A firm that rents out small robot handling cells needs a pneumatic radial gripper. Its two jaws swing together from parallel to lying in one line, so that the arm can come straight down over a part and leave without a sideways move.

Each customer bolts on their own fingers, which close on parts with the jaws parallel. Units go out for weeks, run on whatever air the plant has, and get one jaw driven into a fixture now and then. Between hires they are opened on a bench, cleaned, greased and resealed. Moving parts inside the housing must be covered against hands and knocks. The customer's valve feeds the gripper.

The maker is a pneumatics firm with machining and assembly of its own, and suppliers for sheet metal, castings, rubber, plastics, extrusions, heat treatment and plating.

| Need | Target or limit |
|---|---|
| Volume | 3,000 a year |
| Swing | 90° each jaw, both together, part centred |
| Closing torque per jaw, parallel, 6 bar | 1.95 N m |
| Part held by friction (0.2), 50 mm from the jaw pivots | 0.4 kg |
| Static load on one jaw, without damage | 120 N lengthwise; 6.2 N m about any axis |
| Swing time each way, 6 bar | 0.15 s at most |
| Air | up to 8 bar; G1/8 ports, ISO 16030 |
| Housing section | 60 × 45 mm at most |
| Height, jaws closed | 145 mm at most |
| Span, jaws open | 135 mm at most |
| Mass without fingers | 550 g at most |
| Surroundings | 5 to 60 °C |
| Mounting | M6 pair 29 mm apart, 10.5 mm above the base, from either wide face; M6 pair 25 mm apart in the base; 9 H8 sleeve seats on all |
| Fingers | foot 14 mm wide; two M5, 14 mm apart, 4 H8 dowel midway; 25 mm between seats |
| Position switches | T-slot 5.3 mm at the mouth, 6.6 inside, 5.2 deep |

# The design

**Torque where the fingers close**

The fingers grip with the jaws parallel, so that is where the torque has to be. Two jaws at 1.95 N m make 3.9 N m. At 50 mm out each finger then presses with 1.95/0.05 = 39 N, and friction holds 2 × 39 × 0.2 = 15.6 N. A 0.4 kg part weighs 3.9 N, which leaves a factor of four for the arm's movements.

One central piston driving both jaws centres the part without any extra linkage. Its bore follows from the 45 mm depth. A 40 mm bore with 3 mm walls is 46 mm deep and is out. A 25 mm bore with an 8 mm rod pulls only 264 N at 6 bar, so it would need a 14.8 mm lever even without friction. I take 32 mm, in a body 38 mm deep. It pushes with 0.6 × π/4 × 32² = 483 N and pulls with 452 N. I allow 25 N for the seals, which leaves 427 N for closing.

Three drives turn that pull into a swing, and I compare them on the same 14 mm of travel from parallel to open:

- A rack between two pinions has a constant lever of 14/1.57 = 8.9 mm. That gives 1.9 N m per jaw before friction, just short. Matching my choice would take 18 mm of travel, with more air and height.
- Pins on the jaws, in a level slot of the rod head, have their best lever halfway. With an even swing it is 7.0 mm at the ends, which gives 1.5 N m.
- Pins on the rod head, in slots of the jaws, have their worst lever halfway and better ones at both ends.

I choose the third. Each drive pin runs on a line 7 mm inside its pivot. The jaw's slot points inward and 33° down, and its centre line passes 2 mm below the pivot. The lever is (7 + 2 sin 33°)/cos² 33° = 11.5 mm when parallel, 6.9 mm at 45° and 17.9 mm at 90°. Without the 2 mm offset the parallel lever would be 10.0 mm. So 427 × 11.5/2 gives 2.46 N m per jaw before friction. Greased slots and pivots should leave about 1.95, an estimate to be tested.

**One jaw in a fixture**

A moment of 6.2 N m on one jaw is the load that shapes the upper half. About the pivot of a parallel jaw, it puts 6,200/9.6 = 643 N on the drive pin, of which 350 N acts sideways. With the jaw open, the sideways share rises to about 530 N. An 8 mm rod should not take that in bending, so the fork that carries the pins slides in a way through the pivot block, with 0.05 mm of play. If it shifts by half of that, the part moves about 0.07 mm at 50 mm out.

The 4 mm drive pins are held in both legs of the fork, so 643 N is 26 MPa in double shear. The fork is 16MnCr5, case-hardened where it slides and holds the pins. The pins reach 3 mm beyond each face, and the way's walls keep them in.

The jaw hubs are 25 mm across on pivots 26 mm apart, which leaves 1 mm between them. Each hub is 6 mm thick and runs between two cheeks 6.05 mm apart. When a finger is twisted the hub bears on the cheeks, with about 6,200/12.5 = 500 N, before its bore cocks on the 5 mm pin. The neck above the hub is 8 × 6 mm, and bending it sideways gives 6,200/48 = 129 MPa. Twisting governs, with 6,200/65 = 95 MPa of shear, equal to 165 MPa in tension. That suits 420 stainless steel, which yields at some 345 MPa annealed and also hardens for the hub and slot.

The pivot block is 6061-T6, hard anodised. Only 1 mm of wall stands between pivot pin and fork way, and a press fit there would swell it into the way. The pins therefore slide through, and are pressed only into the last 5 mm of the rear cheek.

**A cylinder loaded from the top**

The M6 holes cross the foot of the body, so the bore is blind and everything enters from above. An acetal cover closes the bore, and is rod bush and seal housing in one. It floats on its O-ring, because the fork already guides the rod and a second fixed guide would fight it. At 8 bar the air lifts the cover with 0.8 × π/4 × (32² − 8²) = 603 N. With the jaws open the piston presses on it with 0.8 × π/4 × 32² = 643 N. The pivot block holds it down through four M3 screws, 161 N each before any jaw load.

The piston is acetal, 31.7 mm across. It closes in by 0.11 mm at 60 °C, out of 0.3 mm of play. It carries a nitrile O-ring and a magnet ring, which the switches read through 4.3 mm of aluminium. Its end positions are the jaws' stops: 3.5° past parallel and 92.2° open. A nitrile bumper softens each end. The lower one is still 0.44 mm off the floor with the jaws parallel, so it takes nothing from the grip. The upper one stands 0.4 mm proud. A stop at 90.5° would leave only 0.16 mm of stroke past 90°, so this bumper would touch 0.24 mm too early and hold the jaws just short of 90° on weak air. The cover's nose is therefore short enough to leave 0.73 mm: 0.4 for the bumper, and 0.33 for a scatter of 0.2 in the sizes and 0.1 in the bumper's sheet. Fixed throttles of 1.1 mm between ports and bore limit the speed; I aim for 130 mm/s, or 15.5/130 = 0.119 s a stroke.

**Making 3,000 a year**

The switch slots run the full height of both narrow faces, so the body is a 6063-T6 extrusion, about 200 m a year. It is sawn, machined, honed and hard anodised. Jaws, fork and pivot block are milled from flat bar: their running faces need close machining or grinding whatever the blank. Piston, cover, the 303 stainless rod and the two loose centring sleeves are turned; on piston and cover, rim, grooves and rod hole are cut in one chucking. The bumpers are die-cut from sheet kept to 2 ± 0.1 mm.

The cap and the coloured plate under it carry no working load and have shapes that suit moulding, in glass-filled and plain PA6. Dowel pins, seals, magnet, screws and washer are bought. There are no cables inside; switch leads leave along the slots, and hoses stay on the two ports.

**Assembly and the bench between hires**

Piston, rod, cover and fork are joined first and go into the bore as one group. The pivot block is screwed down over them and the plate slipped on. Each jaw hooks its open slot over its drive pin and gets its pivot pin. The cap goes on last, with the jaws open: the 6 mm necks pass up its slots, which the 16 mm jaw blocks could not. Two M3 screws then fix it to the cheeks, with the same key as the block's. For resealing, these two come out, the cap unclips, the pivot pins are driven out, four screws release the block, and the group lifts out.

**Check against the brief**

- Swing: met, at least 90° on any air that moves the piston. The upper bumper touches 0.73 − 0.4 = 0.33 mm of stroke past 90°, against 0.3 mm of scatter. At 6 bar the air presses it, at some 1,800 N/mm, in by 0.27 mm. The jaws then stop at about 91.8°, which lowers a fingertip 50 mm out by 1.6 mm. Past the hard stop there is still 0.4 mm of stroke before the fork's yoke meets the hubs, and 0.7 mm before the jaws meet the plate's tabs. The cap's roof is nearest: the fork's top stops 0.4 mm below it, or 0.3 mm once the screws have drawn the cap down onto the cheeks. That room is to be measured on the first mouldings. Centring: to be tested; fork play alone gives 0.07 mm.
- Torque of 1.95 N m: to be tested, with no margin in the estimate. If it falls short, the slots' 2 mm offset has to grow. At 45° closing falls to about 1.25 N m, the price of this drive.
- 0.4 kg part: factor of four if the torque is reached, so to be tested with it.
- 120 N lengthwise: met; 3 MPa shear in the pivot pin.
- 6.2 N m: the neck stays under half its yield stress, but a shock test is still needed. About the pivot it needs 6,200/11.5 = 539 N to hold a parallel jaw, more than the 452 N at 6 bar, so the jaw may be pushed open. At 8 bar the piston alone can put 643 × 0.0189 = 12.2 N m on a single jaw blocked at 91°, just before the bumper touches, which is above this limit. The drive pin then bears 1,210 N, or 48 MPa in double shear, and the way 1,030 N. The neck may see 12,200/64 = 191 MPa; hub, slot and way have to be worked out at this load before release.
- Swing time: 0.119 s intended, to be tested with valve and hoses.
- 8 bar and 5 to 60 °C: sized for both, with 0.8 × 16/3 = 4.3 MPa in the 3 mm bore wall, some 0.8 × 16/0.9 = 14 MPa where a port leaves only 0.9 mm, and 0.19 mm of piston play left when hot; leak test to come. Dirty plant air could block the throttles, so a filter has to be specified.
- Housing: met, 51 × 38 mm of 60 × 45. Height: met, 130 mm of 145. Span: met, 119 mm of 135. Mass: met, about 450 g of 550.
- Ports, mounting, finger holes and switch slots: met, drawn to the sizes given. The jaw's channel is 14 mm wide, like the finger's foot, so a fit with play must still be set.
- Volume: the processes suit it; not costed.

One weak spot remains, and one test of the cap. The cap's slots are open and the pivots have no seals, so dust gets in and greasing between hires matters. Whether one greasing lasts for weeks stays open: a dust run must show it, or the slots need wipers. Hands are kept out, as the 6 mm hubs fill slots 6.5 to 7 mm wide. The cap's clips hold by little more than friction, perhaps 15 to 50 N, and with them alone a snagged hose could pull it off and bare the driven fork and hubs to hands. So the two screws into the pivot block hold it as well, at the price of undoing them for each resealing. Each head bears on 2.2 mm of PA6-GF30; to tear through, it has to shear π × 5.5 × 2.2 = 38 mm², which takes some 1,500 N at 40 MPa. The cap's cover against knocks is still to be tested.

design.py (build123d, millimetres) builds the pieces and their assembly, and ends with product, the parts list, where each made piece names the folder of its shop programs. Its other words: bodies: what moves as one, the first standing still; joins: how the copies of a body hold; joints: a tree, each at 0 in the pose drawn; stops: copies that meet at the end of a range; loops: pins that close a linkage; order: each copy with the way it comes from, and how far; show: about six seconds of the product at work; stands: false if it is held, hung or bolted down; mounted: what a wall, door or bench holds; along: threaded on before the wire is fixed; beside: lies by the product; yearly: how many are made in a year; spec: the ratings, loads, sizes and flows of such a product; drives: what moves each axis; tools: tool points with their payload; tolerances: datums, sizes and fits that matter, by piece. Part 1 of 2:

FILE: design.py
"""Pneumatic radial two-jaw gripper, size 32.

A double-acting piston lifts a forked guide, which slides in the pivot block. Each of the guide's two pins
runs in a slot of one jaw's hub, so that both jaws swing open together, to 90 degrees each.
"""
import functools
import math

from build123d import *


# Sizes of fits hold for the finished piece: running faces are cut back by what the anodising adds.
ANODISE = 0.025  # the hard layer; half of it grows outward

# Outline, shared by body, blue plate and cap
WIDTH = 51  # over the crowned narrow faces
FACE_WIDTH = 48  # of the flat wide faces
DEPTH = 38
CORNER_R = 0.9
BODY_H = 65
PLATE_H = 5
CAP_Z = BODY_H + PLATE_H
CROWN_SAG = (WIDTH - FACE_WIDTH) / 2
CROWN_R = (DEPTH**2 / 4 + CROWN_SAG**2) / (2 * CROWN_SAG)

SENSOR_MOUTH = 5.3
SENSOR_W = 6.6
SENSOR_DEPTH = 5.2
SENSOR_LIP = 1.1
SENSOR_FLOOR_R = 1.2
SENSOR_LIP_R = 0.4

# Ports G1/8, ISO 228-1
PORT_D = 9.728
PORT_PITCH = 25.4 / 28
PORT_DRILL = 8.8
PORT_Y = -11.2
PORT_Z = (19.5, 45)  # opens, closes
PORT_THREAD = 7.4  # ISO 16030
PORT_DEPTH, PORT_FLOOR_R = 8.8, 0.5  # room under the tap; the round corner leaves 0.9 of wall to the bore
PORT_CHAMFER = 0.3
SPOT_D = 15  # ISO 16030: a fitting's 13 mm hexagon turns in it
SPOT_X = -24.1
SPOT_LAND = 0.6  # upright wall under the spot face's bevel
THROTTLE_D = 1.1  # fixed throttles from the ports into the bore
THROTTLE_Y, THROTTLE_Z = -8.8, (17.4, PORT_Z[1])

# Mounting: M6, ISO 261, with 9 H8 seats for centring sleeves; an M5 bolt passes through
MOUNT_D = 6
MOUNT_DRILL = 5.1
MOUNT_PITCH = 29
MOUNT_Z = 10.5
MOUNT_THREAD = 14  # from each wide face
SEAT_D = 9
SEAT_DEPTH = 2.1
EDGE_BREAK = 0.3
BASE_PITCH = 25  # a second pair in the base
BASE_THREAD = 11
BASE_DRILLED = 12.6
SLEEVE_D, SLEEVE_BORE, SLEEVE_L = SEAT_D - 0.01, 6.4, 4  # 9 h7

# Jaws, measured from their pivots, x outward
PIVOT_X = 13
PIVOT_Z = 83
OVERTRAVEL = 1.5  # degrees past parallel with nothing between the jaws, and no air
UNDERSWING = 2  # degrees further until the lower bumper is flat
OPENING = 90
OVERSWING = 2.2  # degrees further until the bumper is flat; it touches only past the full opening, whatever the scatter
HUB_R = 12.5
HUB_T = 6
HUB_CHAMFER_FROM, HUB_CHAMFER_ARC = 105, 300  # round the rim, from one side of the neck to the other
JAW_OFFSET = 3.5
JAW_T = 8
JAW_W = 16
JAW_ROOT = 17
JAW_TIP = 46.5
JAW_CORNER_R = 0.6
JAW_CHAMFER = 0.25
RIB = 1  # height and width of the ribs that locate a finger
NECK_R_INNER = 3
NECK_R_OUTER = 2.2
NECK_R_SIDE = 2
FINGER_THREAD = 5  # M5, ISO 261
FINGER_DOWEL = 4  # H8, for an ISO 2338 pin
FINGER_DOWEL_Z = 32.8
FINGER_PITCH = 7

# Slotted drive
PIVOT_PIN_D, PIVOT_PIN_L = 5, 28  # ISO 8734
DRIVE_PIN_D, DRIVE_PIN_L = 4, 20  # ISO 8734; captive between the walls of the guide's way
PRESS = 0.01  # the pins are bought, and m6: 0.004 to 0.012 over size. So their fits are made in the holes
PIVOT_SEAT, PIVOT_BORE = PIVOT_PIN_D - PRESS, PIVOT_PIN_D + 0.04  # in the rear cheek, in the hub
PIVOT_SLIP, PIVOT_SEAT_L = PIVOT_PIN_D + 0.02, 5  # a pin slides through the cheeks, and only its far end is pressed: clear of the thin wall to the guide's way
DRIVE_SEAT = DRIVE_PIN_D - PRESS / 2  # steel in steel
PIN_X = 6
CRANK = PIVOT_X - PIN_X  # from the pivot to the line that the drive pin runs on
SLOT_ANGLE = 33  # the slot points inward, so far below the level with the jaws parallel
SLOT_OFFSET = 2  # its centre line passes below the pivot
SLOT_W = DRIVE_PIN_D + 0.04
SLOT_SPARE = 0.2  # beyond the pin's innermost place
SLOT_END = math.sqrt(CRANK**2 - SLOT_OFFSET**2) - SLOT_SPARE
SLOT_MOUTH_R = 0.6


def pin_z(opening):
    """Height of the drive pins, the jaws opened so many degrees from parallel."""
    a = math.radians(opening - SLOT_ANGLE)
    return PIVOT_Z + (CRANK * math.sin(a) - SLOT_OFFSET) / math.cos(a)


def lift(opening):
    """The piston's way up from where it rests closed, at that opening."""
    return pin_z(opening) - pin_z(-OVERTRAVEL)


STROKE = lift(OPENING + OVERSWING)  # 15.1
SINK = -lift(-OVERTRAVEL - UNDERSWING)  # down to the floor of the bore
PIN_Z = pin_z(-OVERTRAVEL)

# Piston, from its foot
BORE = 32
PISTON_Z = 15.5
FLOOR_Z = PISTON_Z - SINK
PISTON_D = BORE - 0.3  # acetal closes 0.11 of this at 60 C
STOP_D = 25  # the piston's foot and the cover's nose: air gets round both
FOOT_H = 2
LAND = 1.5
PISTON_SEAL_ID, PISTON_SEAL_CORD = 27.5, 2.5
SEAL_GROOVE_D, SEAL_GROOVE_W = 27.7, 3.2
SEAL_GROOVE_Z = FOOT_H + LAND
MAGNET_OD, MAGNET_ID, MAGNET_H, MAGNET_SPLIT = 31, 26, 3, 0.5
MAGNET_GROOVE_W = MAGNET_H + 0.1
MAGNET_GROOVE_Z = SEAL_GROOVE_Z + SEAL_GROOVE_W + LAND
PISTON_H = MAGNET_GROOVE_Z + MAGNET_GROOVE_W + LAND
BUMPER_OD, BUMPER_ID, BUMPER_T = 22, 16, 2  # 90 Shore A, about 1800 N/mm; the sheet is kept to 0.1 either way
BUMPER_GRIP = 0.5  # over its recess
TOP_RECESS, FOOT_RECESS = 1.6, 1.7  # each bumper gives by the rest, then the piston lands; the lower one is free of the floor with the jaws parallel, even from a thick sheet
SCREW_RECESS_D, SCREW_RECESS = 15.4, 5
SPIGOT_RING_ID, SPIGOT_CORD, SPIGOT_GLAND, SPIGOT_GROOVE_W = 8, 1.5, 1.2, 2

# Rod, from the end of its spigot
ROD_HOLE = 8
ROD_D = ROD_HOLE - 0.04
ROD_Z = PISTON_Z + SCREW_RECESS
ROD_L = 36
ROD_LEAD = (0.4, 1.1)  # across and along: leads the rod through its seal
SPIGOT_L = PISTON_H - SCREW_RECESS - TOP_RECESS
COLLAR_D, COLLAR_T = 13, 1.5
PISTON_SCREW_D, PISTON_SCREW_DRILL = 5, 4.2  # ISO 7380 M5
GUIDE_SCREW_D, GUIDE_SCREW_DRILL = 4, 3.3  # ISO 7380 M4
ROD_SCREW_L, ROD_THREAD, ROD_DRILLED = 10, 9.5, 11
WASHER_OD, WASHER_ID, WASHER_T = 15, 5.3, 2  # DIN 7349 M5

# Bore cover, from its nose. It is the rod's bush, and floats on its O-ring to wherever the guide leads the rod
MOUTH_D = 33  # the top of the bore is wider than both seals, which pass the clips' groove without touching
COVER_D, COVER_FLANGE_D = PISTON_D, MOUTH_D - BORE + PISTON_D
COVER_Z = PISTON_Z + PISTON_H + STROKE
COVER_H = 9.7
NOSE_H = 2.6
COVER_RING_ID, COVER_CORD, COVER_GLAND, COVER_GROOVE_W = 28, 2, 1.6, 2.65
COVER_GROOVE_Z = NOSE_H + LAND
COVER_CONE_Z = COVER_GROOVE_Z + COVER_GROOVE_W + LAND
LEAD_ANGLE = 30  # the cone that seats the cover leads both seals into the bore
MOUTH_LEAD = 0.5  # a like cone on top of the body
COVER_PLAY = 0.15  # between that cone and the pivot block; pressure holds the cover up against the block
ROD_BUSH = ROD_HOLE + 0.02
ROD_SEAL_OD, ROD_SEAL_H = 14, 4
ROD_SEAL_LIP = 0.3  # each lip stands out by this before fitting
SEAL_LIP_D, SEAL_LIP_H = 11.5, 1  # the rod seal snaps in behind this rim
SEAL_ROOM_H = ROD_SEAL_H + 0.4

# Pivot block, from the top of the body
BLOCK_PLAY = 0.2  # of its flange in the blue plate
PILOT_D, PILOT_L = MOUTH_D - 0.04, BODY_H - COVER_Z - COVER_H
CHEEK_W, CHEEK_D, CHEEK_H = 44, PIVOT_PIN_L, 26.5  # the pivot pins are pressed flush
CHEEK_GAP = HUB_T + 0.05  # a tilting hub bears on the cheeks before its bore cocks on the pin
CHEEK_BEVEL = 3
CHEEK_CORNER_R = 1
WAY_W, WAY_D, WAY_R = 19, 24, 5.2  # the guide slides between its narrow walls, which take the side force when one jaw alone is loaded
WAY_LEAD = 0.5
CLIP_ROOM_W = 20  # the cap's clips pass the flange here
BLOCK_SCREW_D, BLOCK_SCREW_L, BLOCK_SCREW_HOLE, BLOCK_SCREW_DRILL = 3, 12, 3.4, 2.5  # ISO 4762 M3
BLOCK_SCREW_X, BLOCK_SCREW_Y = 19.5, 13
BLOCK_THREAD, BLOCK_DRILLED = 8.5, 10
HEAD_ROOM_R = 3.1
DOWEL_D, DOWEL_L, DOWEL_AT = 3, 8, (BLOCK_SCREW_X, 6.5)  # ISO 8734; clocks the block on its pilot
DOWEL_SEAT, DOWEL_SEAT_L, DOWEL_DRILL, DOWEL_DRILLED = DOWEL_D - PRESS, 4.7, 2.8, 6
DOWEL_SUNK = 5  # its lead stops where the reamer did
DOWEL_HOLE, DOWEL_HOLE_L = 3.1, 4

# Slotted guide, from its foot
GUIDE_SOCKET, GUIDE_WEB = 2.6, 1.6  # the rod's end is piloted in the foot, and screwed up against the web
GUIDE_Z = ROD_Z + ROD_L - GUIDE_SOCKET
GUIDE_W, GUIDE_T = WAY_W - 0.05, 14  # the pressed drive pins swell its edges a little
GUIDE_PIN_Z = PIN_Z - GUIDE_Z
GUIDE_H = GUIDE_PIN_Z + WAY_W / 2 - PIN_X
GUIDE_CORNER_R = 1
GUIDE_SCREW_HOLE, GUIDE_HEAD_ROOM = 4.5, 8
FORK_GAP = HUB_T + 0.3
YOKE_H, YOKE_EDGE_H, YOKE_FLAT = GUIDE_SOCKET + GUIDE_WEB, 1.3, 8.2  # the yoke is a roof that rises between the hubs

# Blue plate
PLATE_DRAFT = 0.5
PLATE_WALL = 2
TAB_W, TAB_H, TAB_R = 6.2, 4.6, 0.5  # a jaw would reach it 0.7 mm of stroke past the piston's stop
TAB_ROOT_X, TAB_TOP_X = 23.5, 24  # its inner face leans clear of the hub

# Cap, from its rim
CAP_H = 27.5
CAP_ROOF_R = 65
CAP_DRAFT = 0.7
CAP_WALL = 1.8
SHOULDER_CUT = (2.2, 0.45)  # taken off the roof's edge at the hubs, and at the corners
SHOULDER_BLEND = (7, 1.6)
JAW_SLOT_W = 6.5  # 0.3 wider than the tab, so that hub and tab stay free within the scatter of the mouldings
JAW_SLOT_END = 9.8
HUB_PLAY = 0.4  # under the roof
CAP_RIB_Y, CAP_RIB_W, CAP_RIB_Z = 6, 0.9, 1  # four ribs in the narrow walls; their feet stand clear of the block's flange
CAP_PLAY = 0.15  # between each rib and the end of its cheek
CAP_SCREW_X, CAP_SCREW_Y, CAP_SCREW_L = PIVOT_X, 11.2, 6  # ISO 4762 M3, like the block's; beside the closed jaws
CAP_SCREW_THREAD, CAP_SCREW_DRILLED = 4.2, 4.6  # in the cheeks, ending above the pivot pins
CAP_SEAT_Z, CAP_HEAD_ROOM = 23.8, 6.2
CAP_BOSS_D, CAP_BOSS_Z = 8, CHEEK_H - PLATE_H + 0.1  # the bosses stand just clear of the cheeks until the screws are tight
CLIP_X, CLIP_W, CLIP_T = 2, 1.5, 1.5  # four clips hook into a groove of the body
CLIP_Y, CLIP_ROOT_R, BARB = 16.2, 0.6, 0.7
CLIP_GROOVE_D, CLIP_GROOVE_Z, CLIP_GROOVE_W = 34.7, 57, 2.2
BARB_RETURN, BARB_LAND, BARB_RAMP = 0.3, 0.3, 1.3  # the return slope takes up the stack of plate and cap, and lets go under a pull
BARB_Z = CLIP_GROOVE_Z + CLIP_GROOVE_W - 0.1 - CAP_Z
CLIP_TIP_Z = BARB_Z - BARB_RETURN - BARB_LAND - BARB_RAMP

SIDES = (-1, 1)
STANDING = (Align.CENTER, Align.CENTER, Align.MIN)


def slope(degrees):
    return math.tan(math.radians(degrees))


SEAT_CONE_Z = COVER_Z + COVER_CONE_Z + (BORE - COVER_D) / 2 / slope(LEAD_ANGLE) - COVER_PLAY
BLOCK_SCREWS = [(x * BLOCK_SCREW_X, y * BLOCK_SCREW_Y) for x in SIDES for y in SIDES]
CAP_SCREWS = [(side * CAP_SCREW_X, -side * CAP_SCREW_Y) for side in SIDES]


def crown_x(y):
    """Half the body's width at y."""
    return WIDTH / 2 - CROWN_R + math.sqrt(CROWN_R**2 - y**2)


def outline(inset=0.0):
    """Flat wide faces and crowned narrow ones."""
    y = DEPTH / 2 - inset
    x = crown_x(y) - inset
    with BuildSketch() as plan:
        with BuildLine():
            for side in SIDES:
                Line((-side * x, -side * y), (side * x, -side * y))
                ThreePointArc((side * x, -side * y), (side * (WIDTH / 2 - inset), 0), (side * x, side * y))
        make_face()
        fillet(plan.vertices(), CORNER_R)
    return plan.sketch


def body_section():
    """The extruded section, with a sensor slot in each narrow face."""
    with BuildSketch() as section:
        add(outline())
        with BuildSketch(mode=Mode.PRIVATE) as slot:
            with Locations((WIDTH / 2 - SENSOR_DEPTH, 0)):
                Rectangle(SENSOR_DEPTH - SENSOR_LIP, SENSOR_W, align=(Align.MIN, Align.CENTER))
                fillet(slot.vertices().group_by(Axis.X)[0], SENSOR_FLOOR_R)
            with Locations((WIDTH / 2, 0)):
                Rectangle(SENSOR_DEPTH, SENSOR_MOUTH)
            mirror(about=Plane.YZ)
        add(slot.sketch, mode=Mode.SUBTRACT)
        fillet([v for v in section.vertices() if abs(abs(v.Y) - SENSOR_MOUTH / 2) < 0.01], SENSOR_LIP_R)
    return section.sketch


def turned(*points):
    """A solid of revolution about z, from its corners (radius, z)."""
    with BuildPart(mode=Mode.PRIVATE) as piece:
        with BuildSketch(Plane.XZ):
            with BuildLine():
                Polyline(*points, close=True)
            make_face()
        revolve(axis=Axis.Z)
    return piece.part


def chamfered_hole(d, length):
    """A through hole about z = 0 with both mouths broken."""
    r, end = d / 2, length / 2
    return turned((0, -end), (r + EDGE_BREAK, -end), (r, EDGE_BREAK - end), (r, end - EDGE_BREAK), (r + EDGE_BREAK, end), (0, end))


def drill_point(d):
    """Length of a 140 degree point."""
    return d / 2 * slope(20)


def mounting_hole(thread, drilled, point):
    """Sleeve seat and M6 thread, from z = 0 down."""
    seat, bolt, core = SEAT_D / 2, MOUNT_D / 2, MOUNT_DRILL / 2
    return turned((0, 0), (seat + EDGE_BREAK, 0), (seat, -EDGE_BREAK), (seat, -SEAT_DEPTH), (bolt + EDGE_BREAK, -SEAT_DEPTH),
                  (bolt, -SEAT_DEPTH - EDGE_BREAK), (bolt, -thread), (core, -thread), (core, -drilled), (0, -drilled - point))


def blind_hole(d, length, core, drilled):
    """Drilled, then tapped or reamed to d over length, its mouth broken; from z = 0 down."""
    return turned((0, 0), (d / 2 + EDGE_BREAK, 0), (d / 2, -EDGE_BREAK), (d / 2, -length), (core / 2, -length), (core / 2, -drilled), (0, -drilled - drill_point(core)))


def port_hole():
    """G1/8, from z = 0 down."""
    with BuildPart(mode=Mode.PRIVATE) as port:
        add(turned((0, 0), (PORT_D / 2 + PORT_CHAMFER, 0), (PORT_D / 2, -PORT_CHAMFER), (PORT_D / 2, -PORT_THREAD),
                   (PORT_DRILL / 2, -PORT_THREAD), (PORT_DRILL / 2, -PORT_DEPTH), (0, -PORT_DEPTH)))
        fillet(port.edges().group_by(Axis.Z)[0], PORT_FLOOR_R)
    return port.part


def make_body():
    bore, mouth = BORE / 2, MOUTH_D / 2
    cylinder = turned((0, FLOOR_Z), (bore, FLOOR_Z), (bore, SEAT_CONE_Z), (mouth, SEAT_CONE_Z + (mouth - bore) / slope(LEAD_ANGLE)),
                      (mouth, BODY_H - MOUTH_LEAD / slope(LEAD_ANGLE)), (mouth + MOUTH_LEAD, BODY_H), (0, BODY_H))
    port = port_hole()
    face_hole = mounting_hole(MOUNT_THREAD, DEPTH / 2, 0)
    base_hole = mounting_hole(BASE_THREAD, BASE_DRILLED, drill_point(MOUNT_DRILL))
    screw_hole = blind_hole(BLOCK_SCREW_D, BLOCK_THREAD, BLOCK_SCREW_DRILL, BLOCK_DRILLED)
    dowel_hole = blind_hole(DOWEL_SEAT, DOWEL_SEAT_L, DOWEL_DRILL, DOWEL_DRILLED)
    section = body_section()
    with BuildPart() as body:
        extrude(section, BODY_H, dir=(0, 0, 1))

        # Blind bore, with a groove for the cap's clips
        add(cylinder, mode=Mode.SUBTRACT)
        with Locations((0, 0, CLIP_GROOVE_Z)):
            Cylinder(CLIP_GROOVE_D / 2, CLIP_GROOVE_W, align=STANDING, mode=Mode.SUBTRACT)

        # Screws and dowel of the pivot block
        with Locations(*[(x, y, BODY_H) for x, y in BLOCK_SCREWS]):
            add(screw_hole, mode=Mode.SUBTRACT)
        with Locations((*DOWEL_AT, BODY_H)):
            add(dowel_hole, mode=Mode.SUBTRACT)

        # Ports: each spot face runs out toward the front edge
        spots = [(PORT_Y - SPOT_D / 2, z) for z in PORT_Z]
        with BuildSketch(Plane.YZ.offset(SPOT_X)):
            with Locations(*spots):
                SlotCenterToCenter(SPOT_D, SPOT_D)
        extrude(amount=-SPOT_LAND, mode=Mode.SUBTRACT)
        with BuildSketch(Plane.YZ.offset(SPOT_X - SPOT_LAND)):
            with Locations(*spots):
                SlotCenterToCenter(SPOT_D, SPOT_D)
        extrude(amount=-CROWN_SAG, taper=-45, mode=Mode.SUBTRACT)
        with Locations(*[Plane((SPOT_X, PORT_Y, z), z_dir=(-1, 0, 0)) for z in PORT_Z]):
            add(port, mode=Mode.SUBTRACT)
        with BuildSketch(Plane.YZ):
            with Locations(*[(THROTTLE_Y, z) for z in THROTTLE_Z]):
                Circle(THROTTLE_D / 2)
        extrude(amount=SPOT_X, mode=Mode.SUBTRACT)

        # Mounting holes
        with Locations(*[Plane((x * MOUNT_PITCH / 2, y * DEPTH / 2, MOUNT_Z), z_dir=(0, y, 0)) for x in SIDES for y in SIDES]):
            add(face_hole, mode=Mode.SUBTRACT)
        with Locations(*[Plane((0, y * BASE_PITCH / 2, 0), z_dir=(0, 0, -1)) for y in SIDES]):
            add(base_hole, mode=Mode.SUBTRACT)
    return body.part


def flange_plan():
    """It lies inside the blue plate, with a bay in each wide side."""
    with BuildSketch() as plan:
        add(outline(PLATE_WALL + BLOCK_PLAY))
        with Locations(*[(0, side * (CHEEK_D + DEPTH) / 2) for side in SIDES]):
            RectangleRounded(CLIP_ROOM_W, DEPTH, WAY_R, mode=Mode.SUBTRACT)
    return plan.sketch


def pilot_plan():
    with BuildSketch() as plan:
        Circle(PILOT_D / 2)
        Rectangle(WIDTH, CHEEK_D, mode=Mode.INTERSECT)
    return plan.sketch


def cheek_plan():
    """The corners make room for the screws."""
    with BuildSketch() as plan:
        Rectangle(CHEEK_W, CHEEK_D)
        with Locations(*[(x + math.copysign(HEAD_ROOM_R, x), y + math.copysign(HEAD_ROOM_R, y)) for x, y in BLOCK_SCREWS]):
            RectangleRounded(4 * HEAD_ROOM_R, 4 * HEAD_ROOM_R, HEAD_ROOM_R, mode=Mode.SUBTRACT)
        fillet([v for v in plan.vertices() if abs(v.X) > CHEEK_W / 2 - 0.01], CHEEK_CORNER_R)
    return plan.sketch


def make_pivot_block():
    flange, pilot, cheeks = flange_plan(), pilot_plan(), cheek_plan()
    cap_hole = blind_hole(BLOCK_SCREW_D, CAP_SCREW_THREAD, BLOCK_SCREW_DRILL, CAP_SCREW_DRILLED)
    r = DOWEL_HOLE / 2
    dowel_hole = turned((0, 0), (r + EDGE_BREAK, 0), (r, EDGE_BREAK), (r, DOWEL_HOLE_L), (0, DOWEL_HOLE_L + drill_point(DOWEL_HOLE)))
    with BuildPart() as block:
        extrude(flange, PLATE_H, dir=(0, 0, 1))
        extrude(pilot, PILOT_L, dir=(0, 0, -1))
        extrude(cheeks, CHEEK_H, dir=(0, 0, 1))

        # The way for the guide; it and the pilot are led in
        with BuildSketch():
            RectangleRounded(WAY_W, WAY_D, WAY_R)
        extrude(amount=CHEEK_H, both=True, mode=Mode.SUBTRACT)
        chamfer(block.edges().group_by(Axis.Z)[0], WAY_LEAD)

        # The slot for the hubs parts the two cheeks
        with BuildSketch(Plane.YZ):
            with Locations((0, PLATE_H)):
                Rectangle(CHEEK_GAP, CHEEK_H, align=(Align.CENTER, Align.MIN))
            with Locations(*[(side * CHEEK_GAP / 2, CHEEK_H) for side in SIDES]):
                RegularPolygon(WAY_LEAD, 4)
        extrude(amount=WIDTH / 2, both=True, mode=Mode.SUBTRACT)
        with BuildSketch(Plane.XZ):
            with Locations(*[(side * CHEEK_W / 2, CHEEK_H) for side in SIDES]):
                RegularPolygon(CHEEK_BEVEL, 4)
        extrude(amount=DEPTH / 2, both=True, mode=Mode.SUBTRACT)

        # Pivot seats, led in from the front
        with Locations(*[Plane((side * PIVOT_X, -CHEEK_D / 2, PIVOT_Z - BODY_H), z_dir=(0, 1, 0)) for side in SIDES]):
            Cylinder(PIVOT_SEAT / 2, CHEEK_D, align=STANDING, mode=Mode.SUBTRACT)
            Cylinder(PIVOT_SLIP / 2, CHEEK_D - PIVOT_SEAT_L, align=STANDING, mode=Mode.SUBTRACT)
            Cone(PIVOT_SLIP / 2 + EDGE_BREAK, PIVOT_SLIP / 2, EDGE_BREAK, align=STANDING, mode=Mode.SUBTRACT)

        # Screws and dowel
        with Locations(*BLOCK_SCREWS):
            Cylinder(BLOCK_SCREW_HOLE / 2, PLATE_H, align=STANDING, mode=Mode.SUBTRACT)
        with Locations(DOWEL_AT):
            add(dowel_hole, mode=Mode.SUBTRACT)

        # Screws of the cap
        with Locations(*[(x, y, CHEEK_H) for x, y in CAP_SCREWS]):
            add(cap_hole, mode=Mode.SUBTRACT)
    return block.part


def drafted_outline(height, inset, grow):
    """The outline drawn up from z = 0, closing in by grow on its way."""
    return Solid.make_loft([outline(inset).face().outer_wire(), Pos(0, 0, height) * outline(inset + grow).face().outer_wire()], ruled=True)


def make_blue_plate():
    top = PLATE_H + TAB_H
    skin = drafted_outline(top, 0, top * slope(PLATE_DRAFT))
    room = drafted_outline(PLATE_H, PLATE_WALL, PLATE_H * slope(PLATE_DRAFT))
    with BuildPart() as plate:
        Box(2 * WIDTH, 2 * DEPTH, PLATE_H, align=STANDING)
        add(room, mode=Mode.SUBTRACT)

        # Tabs close the jaw slots under the hubs
        for side in SIDES:
            for z, x, w in ((PLATE_H, TAB_ROOT_X, TAB_W), (top, TAB_TOP_X, TAB_W - 2 * TAB_H * slope(PLATE_DRAFT))):
                with BuildSketch(Plane.XY.offset(z)):
                    with Locations((side * WIDTH / 2, 0)):
                        Rectangle(WIDTH - 2 * x, w)
            loft()
        fillet(plate.edges().group_by(Axis.Z)[-1].filter_by(Axis.X), TAB_R)
        add(skin, mode=Mode.INTERSECT)
    return plate.part


def cap_section(y, wall):
    """The cap across x at y: leaning sides, a roof that is part of a sphere, and between them shoulders that are round about the pivots."""
    inner = 1 - wall / SHOULDER_BLEND[0]
    cut, blend = (inner * (mid + (end - mid) * (2 * y / DEPTH) ** 2) for mid, end in (SHOULDER_CUT, SHOULDER_BLEND))
    foot, pivot, centre = Vector(crown_x(y) - wall, 0), Vector(PIVOT_X, PIVOT_Z - CAP_Z), Vector(0, CAP_H - CAP_ROOF_R)
    roof = math.sqrt((CAP_ROOF_R - wall) ** 2 - y**2)
    up = Vector(-slope(CAP_DRAFT), 1).normalized()
    out = Vector(up.Y, -up.X)

    def meet(start, middle, radius):
        """Where a line up the side, from start, leaves a circle."""
        return start + up * (math.sqrt(radius**2 - (start - middle).dot(out) ** 2) - (start - middle).dot(up))

    # Centres of the two blends, each touching the shoulder from inside
    shoulder = (meet(foot, centre, roof) - pivot).length - cut
    low = meet(foot - out * blend, pivot, shoulder - blend)
    apart = (pivot - centre).length
    turn = math.acos((apart**2 + (roof - blend) ** 2 - (shoulder - blend) ** 2) / (2 * apart * (roof - blend)))
    high = centre + (pivot - centre).normalized().rotate(Axis.Z, -math.degrees(turn)) * (roof - blend)
    points = [low + out * blend, low + (low - pivot).normalized() * blend, high + (high - pivot).normalized() * blend, high + (high - centre).normalized() * blend]
    with BuildLine(mode=Mode.PRIVATE) as section:
        Line(foot, points[0])
        for start, end, radius in zip(points, points[1:], (blend, shoulder, blend)):
            RadiusArc(start, end, -radius)
        mirror(about=Plane.YZ)
        RadiusArc(points[-1], (-points[-1].X, points[-1].Y), -roof)
        Line(-foot, foot)
    return Plane.XZ.offset(-y) * section.wire()


@functools.cache
def cap_dome(wall=0.0):
    """The cap's solid shape; with wall, the room inside it."""
    half = DEPTH / 2 - wall
    with BuildPart(mode=Mode.PRIVATE) as dome:
        add(Solid.make_loft([cap_section((half + 0.2) * k / 3, wall) for k in range(-3, 4)]))
        with BuildSketch(Plane.YZ):
            Trapezoid(2 * half, 2 * CAP_H, 90 - CAP_DRAFT, align=(Align.CENTER, Align.MIN))
        extrude(amount=WIDTH, both=True, mode=Mode.INTERSECT)
        wide_faces = dome.faces().filter_by(GeomType.PLANE).filter_by(lambda f: abs(f.normal_at().Y) > 0.9)
        fillet([e for f in wide_faces for e in f.edges() if e.center().Z > 1], CORNER_R)
    return dome.part


def cap_slots():
    """The two slots that the jaws swing in; they open upward by the draft."""
    with BuildPart(mode=Mode.PRIVATE) as slots:
        with BuildSketch():
            with Locations(*[(side * (JAW_SLOT_END + WIDTH / 2 + CAP_H * slope(PLATE_DRAFT)), 0) for side in SIDES]):
                Rectangle(WIDTH, JAW_SLOT_W)
        extrude(amount=CAP_H, taper=-PLATE_DRAFT)
    return slots.part


def cap_reliefs():
    """Room for the hubs under the roof."""
    with BuildPart(mode=Mode.PRIVATE) as reliefs:
        with BuildSketch(Plane.XZ):
            with Locations(*[(side * PIVOT_X, PIVOT_Z - CAP_Z) for side in SIDES]):
                Circle(HUB_R + HUB_PLAY)
            Rectangle(2 * PIVOT_X, 2 * CAP_H, mode=Mode.INTERSECT)
        extrude(amount=JAW_SLOT_W / 2, both=True)
    return reliefs.part


def cap_clips():
    """Four ribs that run on below the rim as clips, each with a barb; their tops lie in the roof."""
    tip, top = CLIP_TIP_Z, CAP_H - 3.6
    grow = (top - tip) * slope(PLATE_DRAFT)
    with BuildPart(mode=Mode.PRIVATE) as clips:
        with BuildSketch(Plane.YZ) as side_view:
            with BuildLine():
                Polyline((CLIP_Y - CLIP_T, tip), (CLIP_Y - 0.1, tip), (CLIP_Y + BARB, tip + BARB_RAMP), (CLIP_Y + BARB, BARB_Z - BARB_RETURN), (CLIP_Y, BARB_Z),
                         (CLIP_Y, 0), (DEPTH / 2 - CAP_WALL / 2, 0), (DEPTH / 2 - CAP_WALL, top), (CLIP_Y - CLIP_T - grow, top + 0.6), close=True)
            make_face()
            fillet(side_view.vertices().sort_by_distance((CLIP_Y, 0, 0))[0], CLIP_ROOT_R)
            mirror(about=Plane.YZ)
        extrude(amount=WIDTH / 2, both=True)
        with BuildSketch(Plane.XZ):
            with Locations(*[(side * CLIP_X, CAP_H) for side in SIDES]):
                Trapezoid(CLIP_W + 0.1, CAP_H - tip, 90 - PLATE_DRAFT, rotation=180, align=(Align.CENTER, Align.MIN))
        extrude(amount=DEPTH, both=True, mode=Mode.INTERSECT)
    return clips.part


def cap_ribs():
    """They centre the cap on the ends of the cheeks, whose bevels lead them in."""
    face = CHEEK_W / 2 + CAP_PLAY + (CHEEK_H - CHEEK_BEVEL - PLATE_H - CAP_RIB_Z) * slope(PLATE_DRAFT)
    mid_wall = Face(cap_section(CAP_RIB_Y, CAP_WALL / 2))
    with BuildPart(mode=Mode.PRIVATE) as ribs:
        with BuildSketch(Plane.XY.offset(CAP_RIB_Z)):
            with GridLocations(WIDTH, 2 * CAP_RIB_Y, 2, 2):
                Rectangle(WIDTH - 2 * face, CAP_RIB_W)
        extrude(amount=CAP_H, taper=-PLATE_DRAFT)
        extrude(mid_wall, DEPTH, both=True, mode=Mode.INTERSECT)
    return ribs.part


def cap_room():
    """The room inside the cap, less the two bosses under its screws."""
    with BuildPart(mode=Mode.PRIVATE) as room:
        add(cap_dome(CAP_WALL))
        with Locations(*[(x, y, CAP_BOSS_Z) for x, y in CAP_SCREWS]):
            Cylinder(CAP_BOSS_D / 2, CAP_H, align=STANDING, mode=Mode.SUBTRACT)
    return room.part


def make_cap():
    skin, room, reliefs, slots, clips, ribs = cap_dome(), cap_room(), cap_reliefs(), cap_slots(), cap_clips(), cap_ribs()
    with BuildPart() as cap:
        add(skin)
        add(room, mode=Mode.SUBTRACT)
        add(slots, mode=Mode.SUBTRACT)
        add(reliefs, mode=Mode.SUBTRACT)
        add(clips)
        add(ribs)

        # Screws into the cheeks, their heads on flat seats
        with Locations(*CAP_SCREWS):
            Cylinder(BLOCK_SCREW_HOLE / 2, CAP_H, align=STANDING, mode=Mode.SUBTRACT)
        with Locations(*[(x, y, CAP_SEAT_Z) for x, y in CAP_SCREWS]):
            Cylinder(CAP_HEAD_ROOM / 2, CAP_H, align=STANDING, mode=Mode.SUBTRACT)
    return cap.part


def jaw_profile():
    """Hub, neck and block, seen along the pivot."""
    with BuildSketch() as profile:
        with Locations(Rot(0, 0, 90)):
            Circle(HUB_R)
        with Locations((JAW_OFFSET, 0)):
            Rectangle(JAW_T, JAW_TIP - RIB, align=(Align.CENTER, Align.MIN))
        for side, radius in zip(SIDES, (NECK_R_INNER, NECK_R_OUTER)):
            fillet([v for v in profile.vertices() if abs(v.X - JAW_OFFSET - side * JAW_T / 2) < 0.01 and 0 < v.Y < HUB_R], radius)
        with Locations((JAW_OFFSET, JAW_ROOT)):
            RectangleRounded(JAW_T + 2 * RIB, JAW_TIP - JAW_ROOT, JAW_CORNER_R, align=(Align.CENTER, Align.MIN))
    return profile.sketch


def slot_place():
    """On the round end of a jaw's slot, x toward its mouth."""
    return Rot(0, 0, 180 + SLOT_ANGLE) * Pos(SLOT_END, SLOT_OFFSET)


def slotted_profile():
    """The slot is open at the rim, so that the jaw hooks onto its drive pin. It never leaves the cap"""
    plain = jaw_profile()
    with BuildSketch() as profile:
        add(plain)
        with Locations(slot_place()):
            SlotCenterPoint((HUB_R, 0), (0, 0), SLOT_W, mode=Mode.SUBTRACT)
        fillet([v for v in profile.vertices() if v.X < 0 and v.Y < 0 and Vector(v).length > HUB_R - 0.01], SLOT_MOUTH_R)
    return profile.sketch


def make_jaw():
    profile = Plane.XZ * slotted_profile()
    thread, dowel = chamfered_hole(FINGER_THREAD, JAW_T), chamfered_hole(FINGER_DOWEL, JAW_T)
    pivot = chamfered_hole(PIVOT_BORE, HUB_T)
    with BuildPart() as jaw:
        extrude(profile, JAW_W / 2, both=True)

        # Hub and neck are thinner than the block
        with BuildSketch(Plane.YZ):
            with Locations(*[(side * (HUB_T + JAW_W) / 2, JAW_ROOT) for side in SIDES]):
                RectangleRounded(JAW_W, JAW_TIP, NECK_R_SIDE, align=(Align.CENTER, Align.MAX))
        extrude(amount=2 * HUB_R, both=True, mode=Mode.SUBTRACT)
        chamfer([e for f in jaw.faces().filter_by(Plane.XZ) if abs(f.center().Y) > HUB_T for e in f.edges()], JAW_CHAMFER)

        # The rim's chamfers lead the hub in between cheeks and fork
        with BuildSketch(Plane.XY.rotated((0, -HUB_CHAMFER_FROM, 0))):
            with Locations(*[(HUB_R, side * HUB_T / 2) for side in SIDES]):
                RegularPolygon(EDGE_BREAK, 4)
        revolve(axis=-Axis.Y, revolution_arc=HUB_CHAMFER_ARC, mode=Mode.SUBTRACT)

        # A channel in each face leaves the four ribs
        with Locations(*[(JAW_OFFSET + side * (JAW_T / 2 + RIB), 0, JAW_ROOT - RIB) for side in SIDES]):
            Box(2 * RIB, JAW_W - 2 * RIB, JAW_TIP, align=STANDING, mode=Mode.SUBTRACT)

        # Finger holes
        with Locations(*[(JAW_OFFSET, 0, FINGER_DOWEL_Z + side * FINGER_PITCH) for side in SIDES]):
            add(thread, rotation=(0, 90, 0), mode=Mode.SUBTRACT)
        with Locations((JAW_OFFSET, 0, FINGER_DOWEL_Z)):
            add(dowel, rotation=(0, 90, 0), mode=Mode.SUBTRACT)

        # Pivot bore
        add(pivot, rotation=(90, 0, 0), mode=Mode.SUBTRACT)
    return jaw.part


def guide_profile():
    """The fork's legs, seen along the pins."""
    with BuildSketch() as profile:
        RectangleRounded(GUIDE_W, GUIDE_H, GUIDE_CORNER_R, align=(Align.CENTER, Align.MIN))
    return profile.sketch


def make_slotted_guide():
    profile, seat = Plane.XZ * guide_profile(), chamfered_hole(DRIVE_SEAT, GUIDE_T)
    socket, screw, head = ROD_HOLE / 2, GUIDE_SCREW_HOLE / 2, GUIDE_HEAD_ROOM / 2
    rod_hole = turned((0, 0), (socket + EDGE_BREAK, 0), (socket, EDGE_BREAK), (socket, GUIDE_SOCKET), (screw, GUIDE_SOCKET),
                      (screw, YOKE_H), (head, YOKE_H), (head, GUIDE_H), (0, GUIDE_H))
    with BuildPart() as guide:
        extrude(profile, GUIDE_T / 2, both=True)
        chamfer([e for f in guide.faces().filter_by(Plane.XZ) for e in f.edges()], EDGE_BREAK)

        # The hubs run in the slot between the legs
        with BuildSketch(Plane.XZ):
            with BuildLine():
                Polyline((0, YOKE_H), (YOKE_FLAT / 2, YOKE_H), (WAY_W / 2, YOKE_EDGE_H), (WAY_W / 2, 2 * GUIDE_H), (0, 2 * GUIDE_H), close=True)
            make_face()
            mirror(about=Plane.YZ)
        extrude(amount=FORK_GAP / 2, both=True, mode=Mode.SUBTRACT)

        # Seats of the drive pins; the rod's socket, and the way of its screw
        with Locations(*[(side * PIN_X, 0, GUIDE_PIN_Z) for side in SIDES]):
            add(seat, rotation=(90, 0, 0), mode=Mode.SUBTRACT)
        add(rod_hole, mode=Mode.SUBTRACT)
    return guide.part


def make_piston():
    rim, foot, hole, recess, screw = PISTON_D / 2, STOP_D / 2, ROD_HOLE / 2, BUMPER_OD / 2, SCREW_RECESS_D / 2
    with BuildPart() as piston:
        with BuildSketch(Plane.XZ):
            with BuildLine():
                Polyline((recess, 0), (foot, 0), (foot, FOOT_H), (rim - EDGE_BREAK, FOOT_H), (rim, FOOT_H + EDGE_BREAK),
                         (rim, PISTON_H - EDGE_BREAK), (rim - EDGE_BREAK, PISTON_H), (recess, PISTON_H), (recess, PISTON_H - TOP_RECESS),
                         (hole + EDGE_BREAK, PISTON_H - TOP_RECESS), (hole, PISTON_H - TOP_RECESS - EDGE_BREAK),
                         (hole, SCREW_RECESS + SPIGOT_GROOVE_W), (hole + SPIGOT_GLAND, SCREW_RECESS + SPIGOT_GROOVE_W), (hole + SPIGOT_GLAND, SCREW_RECESS),
                         (screw, SCREW_RECESS), (screw, FOOT_RECESS), (recess, FOOT_RECESS), close=True)
            make_face()
            for d, z, width in ((SEAL_GROOVE_D, SEAL_GROOVE_Z, SEAL_GROOVE_W), (MAGNET_ID, MAGNET_GROOVE_Z, MAGNET_GROOVE_W)):
                with Locations((d / 2, z)):
                    Rectangle(rim, width, align=Align.MIN, mode=Mode.SUBTRACT)
        revolve(axis=Axis.Z)
    return piston.part


def make_piston_rod():
    rod, collar = ROD_D / 2, COLLAR_D / 2
    lower = blind_hole(PISTON_SCREW_D, ROD_THREAD, PISTON_SCREW_DRILL, ROD_DRILLED)
    upper = blind_hole(GUIDE_SCREW_D, ROD_THREAD, GUIDE_SCREW_DRILL, ROD_DRILLED)
    with BuildPart() as piston_rod:
        with BuildSketch(Plane.XZ):
            with BuildLine():
                Polyline((0, 0), (rod - EDGE_BREAK, 0), (rod, EDGE_BREAK), (rod, SPIGOT_L), (collar, SPIGOT_L), (collar, SPIGOT_L + COLLAR_T),
                         (rod, SPIGOT_L + COLLAR_T), (rod, ROD_L - ROD_LEAD[1]), (rod - ROD_LEAD[0], ROD_L), (0, ROD_L), close=True)
            make_face()
        revolve(axis=Axis.Z)
        add(lower, rotation=(180, 0, 0), mode=Mode.SUBTRACT)
        with Locations((0, 0, ROD_L)):
            add(upper, mode=Mode.SUBTRACT)
    return piston_rod.part


def make_bore_cover():
    rim, flange, hole = COVER_D / 2, COVER_FLANGE_D / 2, ROD_BUSH / 2
    with BuildPart() as cover:
        with BuildSketch(Plane.XZ):
            with BuildLine():
                Polyline((SEAL_LIP_D / 2 + EDGE_BREAK, 0), (STOP_D / 2, 0), (STOP_D / 2, NOSE_H), (rim - EDGE_BREAK, NOSE_H), (rim, NOSE_H + EDGE_BREAK),
                         (rim, COVER_CONE_Z), (flange, COVER_CONE_Z + (flange - rim) / slope(LEAD_ANGLE)), (flange, COVER_H),
                         (hole + EDGE_BREAK, COVER_H), (hole, COVER_H - EDGE_BREAK), (hole, SEAL_LIP_H + SEAL_ROOM_H),
                         (ROD_SEAL_OD / 2, SEAL_LIP_H + SEAL_ROOM_H), (ROD_SEAL_OD / 2, SEAL_LIP_H), (SEAL_LIP_D / 2, SEAL_LIP_H), (SEAL_LIP_D / 2, EDGE_BREAK), close=True)
            make_face()
            with Locations((BORE / 2 - COVER_GLAND, COVER_GROOVE_Z)):
                Rectangle(rim, COVER_GROOVE_W, align=Align.MIN, mode=Mode.SUBTRACT)
        revolve(axis=Axis.Z)
    return cover.part


def ring(outside, inside, height):
    with BuildPart() as piece:
        with BuildSketch():
            Circle(outside / 2)
            Circle(inside / 2, mode=Mode.SUBTRACT)
        extrude(amount=height)
    return piece.part


def make_bumper():
    return ring(BUMPER_OD + BUMPER_GRIP, BUMPER_ID, BUMPER_T)


def make_centring_sleeve():
    with BuildPart() as sleeve:
        Cylinder(SLEEVE_D / 2, SLEEVE_L, align=STANDING)
        Cylinder(SLEEVE_BORE / 2, SLEEVE_L, align=STANDING, mode=Mode.SUBTRACT)
        chamfer(sleeve.edges().filter_by(GeomType.CIRCLE), EDGE_BREAK)
    return sleeve.part


# Bought parts


def make_dowel(d, length, lead):
    """ISO 8734: the end that goes in first lies on z = 0."""
    with BuildPart() as pin:
        with Locations((0, 0, lead)):
            Cylinder(d / 2, length - lead, align=STANDING)
        fillet(pin.edges().sort_by(Axis.Z)[-1], 0.08 * d)  # the end that is struck
        Cone(d / 2 - lead * slope(15), d / 2, lead, align=STANDING)
    return pin.part


def make_o_ring(bore, cord):
    with BuildPart() as o_ring:
        Torus((bore + cord) / 2, cord / 2)
    return o_ring.part


def make_magnet():
    """Split, so that it opens over the piston's rim."""
    with BuildPart() as magnet:
        with BuildSketch():
            Circle(MAGNET_OD / 2)
            Circle(MAGNET_ID / 2, mode=Mode.SUBTRACT)
            Rectangle(MAGNET_SPLIT, MAGNET_OD, align=(Align.CENTER, Align.MIN), mode=Mode.SUBTRACT)
        extrude(amount=MAGNET_H)
    return magnet.part


def make_rod_seal():
    """A U-cup: the heel at z = 0, the lips toward the pressure at -z."""
    inner, outer, h = ROD_HOLE / 2, ROD_SEAL_OD / 2, ROD_SEAL_H
    with BuildPart() as seal:
        with BuildSketch(Plane.XZ):
            with BuildLine():
                Polyline((inner + 0.1, 0), (outer - 0.1, 0), (outer - 0.1, -0.4 * h), (outer + ROD_SEAL_LIP, -0.85 * h), (outer - 0.2, -h), (outer - 0.8, -h),
                         ((inner + outer) / 2, -0.5 * h), (inner + 0.8, -h), (inner + 0.2, -h), (inner - ROD_SEAL_LIP, -0.85 * h), (inner + 0.1, -0.4 * h), close=True)
            make_face()
        revolve(axis=Axis.Z)
    return seal.part


def make_button_screw(d, head_d, head_h, key):
    """ISO 7380: the head bears at z = 0."""
    crown, rim, tip = 0.2 * head_d, 0.15 * head_h, 0.12 * d
    with BuildPart() as screw:
        with BuildSketch(Plane.XZ):
            with BuildLine():
                Polyline((crown, head_h), (0, head_h), (0, -ROD_SCREW_L), (d / 2 - tip, -ROD_SCREW_L), (d / 2, tip - ROD_SCREW_L), (d / 2, 0), (head_d / 2, 0), (head_d / 2, rim))
                RadiusArc((head_d / 2, rim), (crown, head_h), -d)
            make_face()
        revolve(axis=Axis.Z)
        with BuildSketch(Plane.XY.offset(head_h)):
            RegularPolygon(key / 2, 6, major_radius=False)
        extrude(amount=-0.6 * head_h, mode=Mode.SUBTRACT)
    return screw.part


def make_block_screw(length=BLOCK_SCREW_L):
    """ISO 4762 M3: the head bears at z = 0."""
    head_d, head_h, key = 5.5, 3, 2.5
    with BuildPart() as screw:
        Cylinder(head_d / 2, head_h, align=STANDING)
        with Locations((0, 0, -length)):
            Cylinder(BLOCK_SCREW_D / 2, length, align=STANDING)
        chamfer([screw.edges().sort_by(Axis.Z)[end] for end in (0, -1)], EDGE_BREAK)
        with BuildSketch(Plane.XY.offset(head_h)):
            RegularPolygon(key / 2, 6, major_radius=False)
        extrude(amount=-0.55 * head_h, mode=Mode.SUBTRACT)
    return screw.part


def jaw_place(side):
    return Location((side * PIVOT_X, 0, PIVOT_Z), (0, 0, 90 - 90 * side)) * Rot(0, -OVERTRAVEL, 0)


def along_slot(side):
    """From the drive pin up the slot of a closed jaw, toward the pivot."""
    return [side, 0, slope(SLOT_ANGLE + OVERTRAVEL)]


def hook_in(side):
    """A jaw comes down between the cheeks, and its slot slides over the drive pin."""
    return [[DRIVE_PIN_D * v for v in along_slot(side)], [0, 0, 40]]

# Stops: with fingers of 60 g the jaws arrive open with 0.07 J, and the bumper takes 0.14 J before the piston lands; a drive pin then bears 240 N.
# Open, the yoke would meet the hubs 0.4 mm of stroke past the stop, and the jaws the tabs 0.7 past it; the fork would meet the roof of the screwed cap 0.3 past it; the sizes stack to 0.2, without the mouldings. Closed, they are parallel before the lower bumper touches.
# A block screw carries 540 N at most, against 2 kN of preload.
# Pins: with m6 and the seats' bands, the pivot pins are 0.008 to 0.028 tight, the drive pins 0.001 to 0.017; all are captive as well.
# Cap: its four clips let go at some 15 to 50 N, by friction, so two screws hold it as well; it and the blue plate weigh 15 g.
# There are no electrics: the host's 5/2 valve feeds the ports.
PULL = 0.6 * math.pi / 4 * (BORE**2 - ROD_HOLE**2)
SWING = OVERTRAVEL + OPENING + OVERSWING
GRIP_Z = PIVOT_Z + FINGER_DOWEL_Z
GRIP_X = PIVOT_X + JAW_OFFSET - JAW_T / 2 - FINGER_DOWEL_Z * slope(OVERTRAVEL)
SEATS = [*([x * MOUNT_PITCH / 2, y * (DEPTH - SEAT_DEPTH) / 2, MOUNT_Z] for x in SIDES for y in SIDES), *([0, y * BASE_PITCH / 2, SEAT_DEPTH / 2] for y in SIDES)]
JAWS = (("left jaw", -1), ("right jaw", 1))
NITRILE = {"material": "rubber NBR", "finish": "black rubber"}
HARD_PIN = {"material": "hardened steel, 60 HRC", "finish": "ground steel"}
UP, DOWN, FRONT = [0, 0, 1], [0, 0, -1], [0, -1, 0]

product = {
    "name": "Pneumatic radial two-jaw gripper",
    "yearly": 3000,
    "pieces": {
        "Body": {"folder": "body", "material": "aluminium 6063-T6", "finish": "#dddedf anodised aluminium"},
        "Blue plate": {"folder": "blue_plate", "material": "PA6", "finish": "#008cd6 plastic"},
        "Cap": {"folder": "cap", "material": "PA6-GF30", "finish": "#303030 plastic"},
        "Jaw": {"folder": "jaw", "material": "stainless steel 420", "finish": "stainless steel"},
        "Slotted guide": {"folder": "slotted_guide", "material": "case-hardening steel 16MnCr5", "finish": "blackened steel"},
        "Pivot block": {"folder": "pivot_block", "material": "aluminium 6061-T6", "finish": "#55565a anodised aluminium"},
        "Piston": {"folder": "piston", "material": "acetal (POM)", "finish": "white plastic"},
        "Piston rod": {"folder": "piston_rod", "material": "stainless steel 303", "finish": "stainless steel"},
        "Bore cover": {"folder": "bore_cover", "material": "acetal (POM)", "finish": "white plastic"},
        "Bumper": {"folder": "bumper", **NITRILE},
        "Centring sleeve": {"folder": "centring_sleeve", "material": "stainless steel 303", "finish": "stainless steel"},
        "Pivot pin": {"bought": f"hardened dowel pin {PIVOT_PIN_D} m6 x {PIVOT_PIN_L}, steel, ISO 8734", "grams": 4.3, **HARD_PIN},
        "Drive pin": {"bought": f"hardened dowel pin {DRIVE_PIN_D} m6 x {DRIVE_PIN_L}, steel, ISO 8734", "grams": 2, **HARD_PIN},
        "Block dowel": {"bought": f"hardened dowel pin {DOWEL_D} m6 x {DOWEL_L}, steel, ISO 8734", "grams": 0.4, **HARD_PIN},
        "Piston seal": {"bought": f"ORING {PISTON_SEAL_ID}x{PISTON_SEAL_CORD}", **NITRILE},
        "Cover O-ring": {"bought": f"ORING {COVER_RING_ID}x{COVER_CORD}", **NITRILE},
        "Spigot O-ring": {"bought": f"ORING {SPIGOT_RING_ID}x{SPIGOT_CORD}", **NITRILE},
        "Rod seal": {"bought": "pneumatic rod seal 8 x 14 x 4, nitrile u-cup, 10 bar", "grams": 0.4, **NITRILE},
        "Magnet": {"bought": "rubber-bonded ferrite magnet ring 31 x 26 x 3, split, magnetised along", "material": "rubber NBR with ferrite", "finish": "#4a3b33 rubber", "grams": 2.5},
        "Piston washer": {"bought": "heavy washer DIN 7349 M5, 15 x 2, stainless steel", "material": "stainless steel 304", "finish": "stainless steel", "grams": 2.4},
        "Piston screw, thread lock": {"bought": f"ISO7380 M{PISTON_SCREW_D}x{ROD_SCREW_L}", "finish": "stainless steel"},
        "Guide screw, thread lock": {"bought": f"ISO7380 M{GUIDE_SCREW_D}x{ROD_SCREW_L}", "finish": "blackened steel"},  # 10.9
        "Block screw, thread lock": {"bought": f"ISO4762 M{BLOCK_SCREW_D}x{BLOCK_SCREW_L}", "finish": "zinc steel"},  # 8.8
        "Cap screw, thread lock": {"bought": f"ISO4762 M{BLOCK_SCREW_D}x{CAP_SCREW_L}", "finish": "zinc steel"},  # 8.8
    },
    "bodies": {
        "frame": ["Body-1"],
        "piston": ["Piston-1", "Piston rod-1", "Slotted guide-1", "Drive pin-1", "Drive pin-2", "Guide screw, thread lock-1", "Piston seal-1", "Spigot O-ring-1",
                   "Magnet-1", "Bumper-1", "Bumper-2", "Piston washer-1", "Piston screw, thread lock-1"],
        "left jaw": ["Jaw-1"],
        "right jaw": ["Jaw-2"],
    },
    "joins": [
        ["Pivot pin-1", "Pivot block-1", "press"], ["Pivot pin-2", "Pivot block-1", "press"],
        ["Drive pin-1", "Slotted guide-1", "press"], ["Drive pin-2", "Slotted guide-1", "press"],
        ["Block dowel-1", "Body-1", "press"],
        ["Bumper-1", "Piston-1", "press"], ["Bumper-2", "Piston-1", "press"],
        ["Cap-1", "Body-1", "snap"],
    ],
    "joints": [
        {"name": "piston", "type": "slide", "on": "frame", "moves": "piston", "at": [0, 0, PISTON_Z], "axis": UP, "range": [-SINK, STROKE]},
        *[{"name": jaw, "type": "hinge", "on": "frame", "moves": jaw, "at": [side * PIVOT_X, 0, PIVOT_Z], "axis": [0, side, 0], "range": [-UNDERSWING, SWING]} for jaw, side in JAWS],
    ],
    "loops": [{"between": [jaw, "piston"], "type": "slot", "at": [side * PIN_X, 0, PIN_Z], "axis": [0, 1, 0], "along": along_slot(side)} for jaw, side in JAWS],
    "stops": [{"joint": "piston", "at": -SINK, "between": ["Piston-1", "Body-1"]},  # a bumper meets the floor 0.3 before
              {"joint": "piston", "at": STROKE, "between": ["Piston-1", "Bore cover-1"]}],  # a bumper meets the cover 0.4 before
    "drives": [{"joint": "piston", "by": ["Body-1", "Piston-1"], "rated": round(PULL), "peak": round(PULL * 8 / 6), "speed": 130}],  # at 6 and 8 bar, before seal friction
    "tools": [{"on": "Jaw-2", "at": [GRIP_X, 0, GRIP_Z], "payload_kg": 0.4}],
    "order": [
        {"group": "cover", "steps": [
            {"put": ["Bore cover-1"]},
            {"put": ["Rod seal-1"], "from": DOWN, "travel": 10},  # folded to pass its rim
            {"put": ["Cover O-ring-1"], "from": DOWN, "travel": 10}]},  # stretched over the rim
        {"group": "guide", "steps": [
            {"put": ["Slotted guide-1"]},
            {"put": ["Drive pin-1", "Drive pin-2"], "from": FRONT, "travel": 25}]},  # with a packing between the legs, onto the floor of the nest: 3 out of each face
        {"group": "piston", "steps": [
            {"put": ["Piston-1"]},
            {"put": ["Magnet-1"], "from": UP, "travel": 10},  # opened at its split
            {"put": ["Piston seal-1"], "from": DOWN, "travel": 10},  # stretched over the rim
            {"put": ["Piston rod-1"], "from": UP, "travel": 15},
            {"put": ["Spigot O-ring-1"], "from": DOWN, "travel": 10},
            {"put": ["Piston washer-1"], "from": DOWN, "travel": 10},
            {"put": ["Piston screw, thread lock-1"], "from": DOWN, "travel": 20},  # 4 N m, the rod in a collet
            {"put": ["Bumper-1"], "from": DOWN, "travel": 10},
            {"put": ["Bumper-2"], "from": UP, "travel": 40},
            {"put": ["@cover"], "from": UP, "travel": 25},  # seal and bush greased
            {"put": ["@guide"], "from": UP, "travel": 15},
            {"put": ["Guide screw, thread lock-1"], "from": UP, "travel": 40}]},  # 2.5 N m, against a key in the piston screw
        {"put": ["Body-1"]},
        {"put": ["Block dowel-1"], "from": UP, "travel": 15},
        {"put": ["@piston"], "from": UP, "travel": 60},  # bore and seals greased
        {"put": ["Pivot block-1"], "from": UP, "travel": 35},  # way, cheeks and drive pins greased
        {"put": [f"Block screw, thread lock-{n}" for n in (1, 2, 3, 4)], "from": UP, "travel": 40},  # 1.2 N m
        {"put": ["Blue plate-1"], "from": UP, "travel": 30},
        {"put": ["Jaw-1"], "path": hook_in(-1)},  # each jaw's slot and bore are filled with grease
        {"put": ["Pivot pin-1"], "from": FRONT, "travel": 40},  # slid in, then pressed flush with the rear cheek on the anvil; it is driven back out to change a jaw
        {"put": ["Jaw-2"], "path": hook_in(1)},
        {"put": ["Pivot pin-2"], "from": FRONT, "travel": 40},
        {"put": ["Cap-1"], "from": UP, "travel": 80},  # with the jaws swung fully open: their necks pass up the cap's slots
        {"put": [f"Cap screw, thread lock-{n}" for n in (1, 2)], "from": UP, "travel": 40},  # 0.3 N m
        {"put": ["Centring sleeve-1", "Centring sleeve-2"], "from": UP, "travel": 10},  # only packed with the gripper
    ],
    "show": [
        {"move": {"piston": STROKE}, "seconds": 1.4},
        {"move": {"piston": lift(0)}, "seconds": 1.4},
        {"move": {"piston": lift(0)}, "seconds": 0.8},
        {"move": {"piston": STROKE}, "seconds": 1.2},
        {"move": {"piston": 0}, "seconds": 1.2},
    ],
    "stands": False,
    "mounted": ["Body-1"],
    "beside": ["Centring sleeve-1", "Centring sleeve-2"],  # they come loose, for whichever seats the user takes
    "tolerances": {
        "Body": {"general": "ISO 2768-mK", "datums": [[-BORE / 2, -DEPTH / 4, 0], [0, BORE / 2, COVER_Z - STROKE / 2], [0, -DEPTH / 2, BODY_H / 2]],
                 "features": [{"at": [0, BORE / 2, COVER_Z - STROKE / 2], "d": BORE, "size": "H8", "ra": 0.4},
                              {"at": [0, MOUTH_D / 2, BODY_H - 3], "d": MOUTH_D, "size": "H7", "position": 0.02},
                              {"at": [0, 0, FLOOR_Z], "place": 0.03},
                              {"at": [-BLOCK_SCREW_X, DOWEL_AT[1], BODY_H], "place": 0.03},
                              {"at": [*DOWEL_AT, BODY_H - DOWEL_SEAT_L / 2], "d": DOWEL_SEAT, "size": "H7", "position": 0.04},
                              *[{"at": at, "d": SEAT_D, "size": "H8", "position": 0.04} for at in SEATS]]},
        "Pivot block": {"general": "ISO 2768-mK", "datums": [[-BLOCK_SCREW_X, DOWEL_AT[1], 0], [PILOT_D / 2, 0, -PILOT_L / 2], [*DOWEL_AT, DOWEL_HOLE_L / 2]],
                        "features": [{"at": [PILOT_D / 2, 0, -PILOT_L / 2], "d": PILOT_D, "size": "h7"},
                                     {"at": [PIVOT_X, 0, -PILOT_L], "place": 0.03},
                                     *[{"at": [side * WAY_W / 2, 0, 0], "place": 0.012, "ra": 0.8} for side in SIDES],
                                     *[{"at": [BLOCK_SCREW_X, side * CHEEK_GAP / 2, CHEEK_H / 2], "place": 0.012, "ra": 0.8} for side in SIDES],
                                     *[{"at": [side * PIVOT_X, y, PIVOT_Z - BODY_H], "d": d, "size": "JS7", "position": 0.04} for side in SIDES
                                       for y, d in ((-CHEEK_D / 3, PIVOT_SLIP), (CHEEK_D / 2 - 1.5 * PIVOT_SEAT_L, PIVOT_SLIP), ((CHEEK_D - PIVOT_SEAT_L) / 2, PIVOT_SEAT))]]},
        "Slotted guide": {"general": "ISO 2768-mK", "datums": [[ROD_HOLE / 2 - 1, 0, GUIDE_SOCKET], [ROD_HOLE / 2, 0, GUIDE_SOCKET / 2], [GUIDE_W / 2, GUIDE_T / 2 - 2, GUIDE_H / 2]],
                          "features": [{"at": [ROD_HOLE / 2, 0, GUIDE_SOCKET / 2], "d": ROD_HOLE, "size": "H7"},
                                       *[{"at": [side * GUIDE_W / 2, GUIDE_T / 2 - 2, GUIDE_H / 2], "place": 0.005, "ra": 0.4} for side in SIDES],
                                       *[{"at": [PIN_X, side * FORK_GAP / 2, GUIDE_H / 2], "place": 0.04} for side in SIDES],
                                       *[{"at": [side * PIN_X, GUIDE_T / 2 - 2, GUIDE_PIN_Z], "d": DRIVE_SEAT, "size": "H6", "position": 0.02} for side in SIDES]]},
        "Jaw": {"general": "ISO 2768-mK", "datums": [[HUB_R / 2, HUB_T / 2, 0], [0, 0, 0], [JAW_OFFSET - JAW_T / 2, 0, JAW_TIP - 2]],
                "features": [{"at": [0, 0, 0], "d": PIVOT_BORE, "size": "H6", "ra": 0.4},
                             {"at": [HUB_R / 2, -HUB_T / 2, 0], "place": 0.01, "ra": 0.4},
                             *[{"at": [p.X, 0, p.Y], "place": 0.01, "ra": 0.4} for p in ((slot_place() * Pos(2, side * SLOT_W / 2)).position for side in SIDES)],
                             {"at": [JAW_OFFSET, 0, FINGER_DOWEL_Z], "size": "H8", "position": 0.1}]},
        "Piston rod": {"general": "ISO 2768-mK", "datums": [[COLLAR_D / 2 - 1, 0, SPIGOT_L], [ROD_D / 2, 0, ROD_L / 2]],
                       "features": [{"at": [ROD_D / 2, 0, ROD_L / 2], "d": ROD_D, "size": "h6", "ra": 0.2},
                                    {"at": [ROD_D / 2 - 1, 0, ROD_L], "place": 0.03},
                                    {"at": [ROD_D / 2 - 0.7, 0, 0], "place": 0.03}]},
        "Piston": {"general": "ISO 2768-mK", "datums": [[COLLAR_D / 2, 0, PISTON_H - TOP_RECESS], [ROD_HOLE / 2, 0, PISTON_H - TOP_RECESS - 2]],
                   "features": [{"at": [PISTON_D / 2, 0, MAGNET_GROOVE_Z - LAND / 2], "d": PISTON_D, "size": "h9", "position": 0.05},
                                {"at": [SEAL_GROOVE_D / 2, 0, SEAL_GROOVE_Z + 1], "d": SEAL_GROOVE_D, "size": "h9"},
                                *[{"at": [r, 0, z], "place": 0.04} for r, z in ((STOP_D / 2 - 1, 0), (STOP_D / 2 - 1, PISTON_H), (COLLAR_D / 2, SCREW_RECESS), (BUMPER_OD / 2 - 1, FOOT_RECESS))]]},
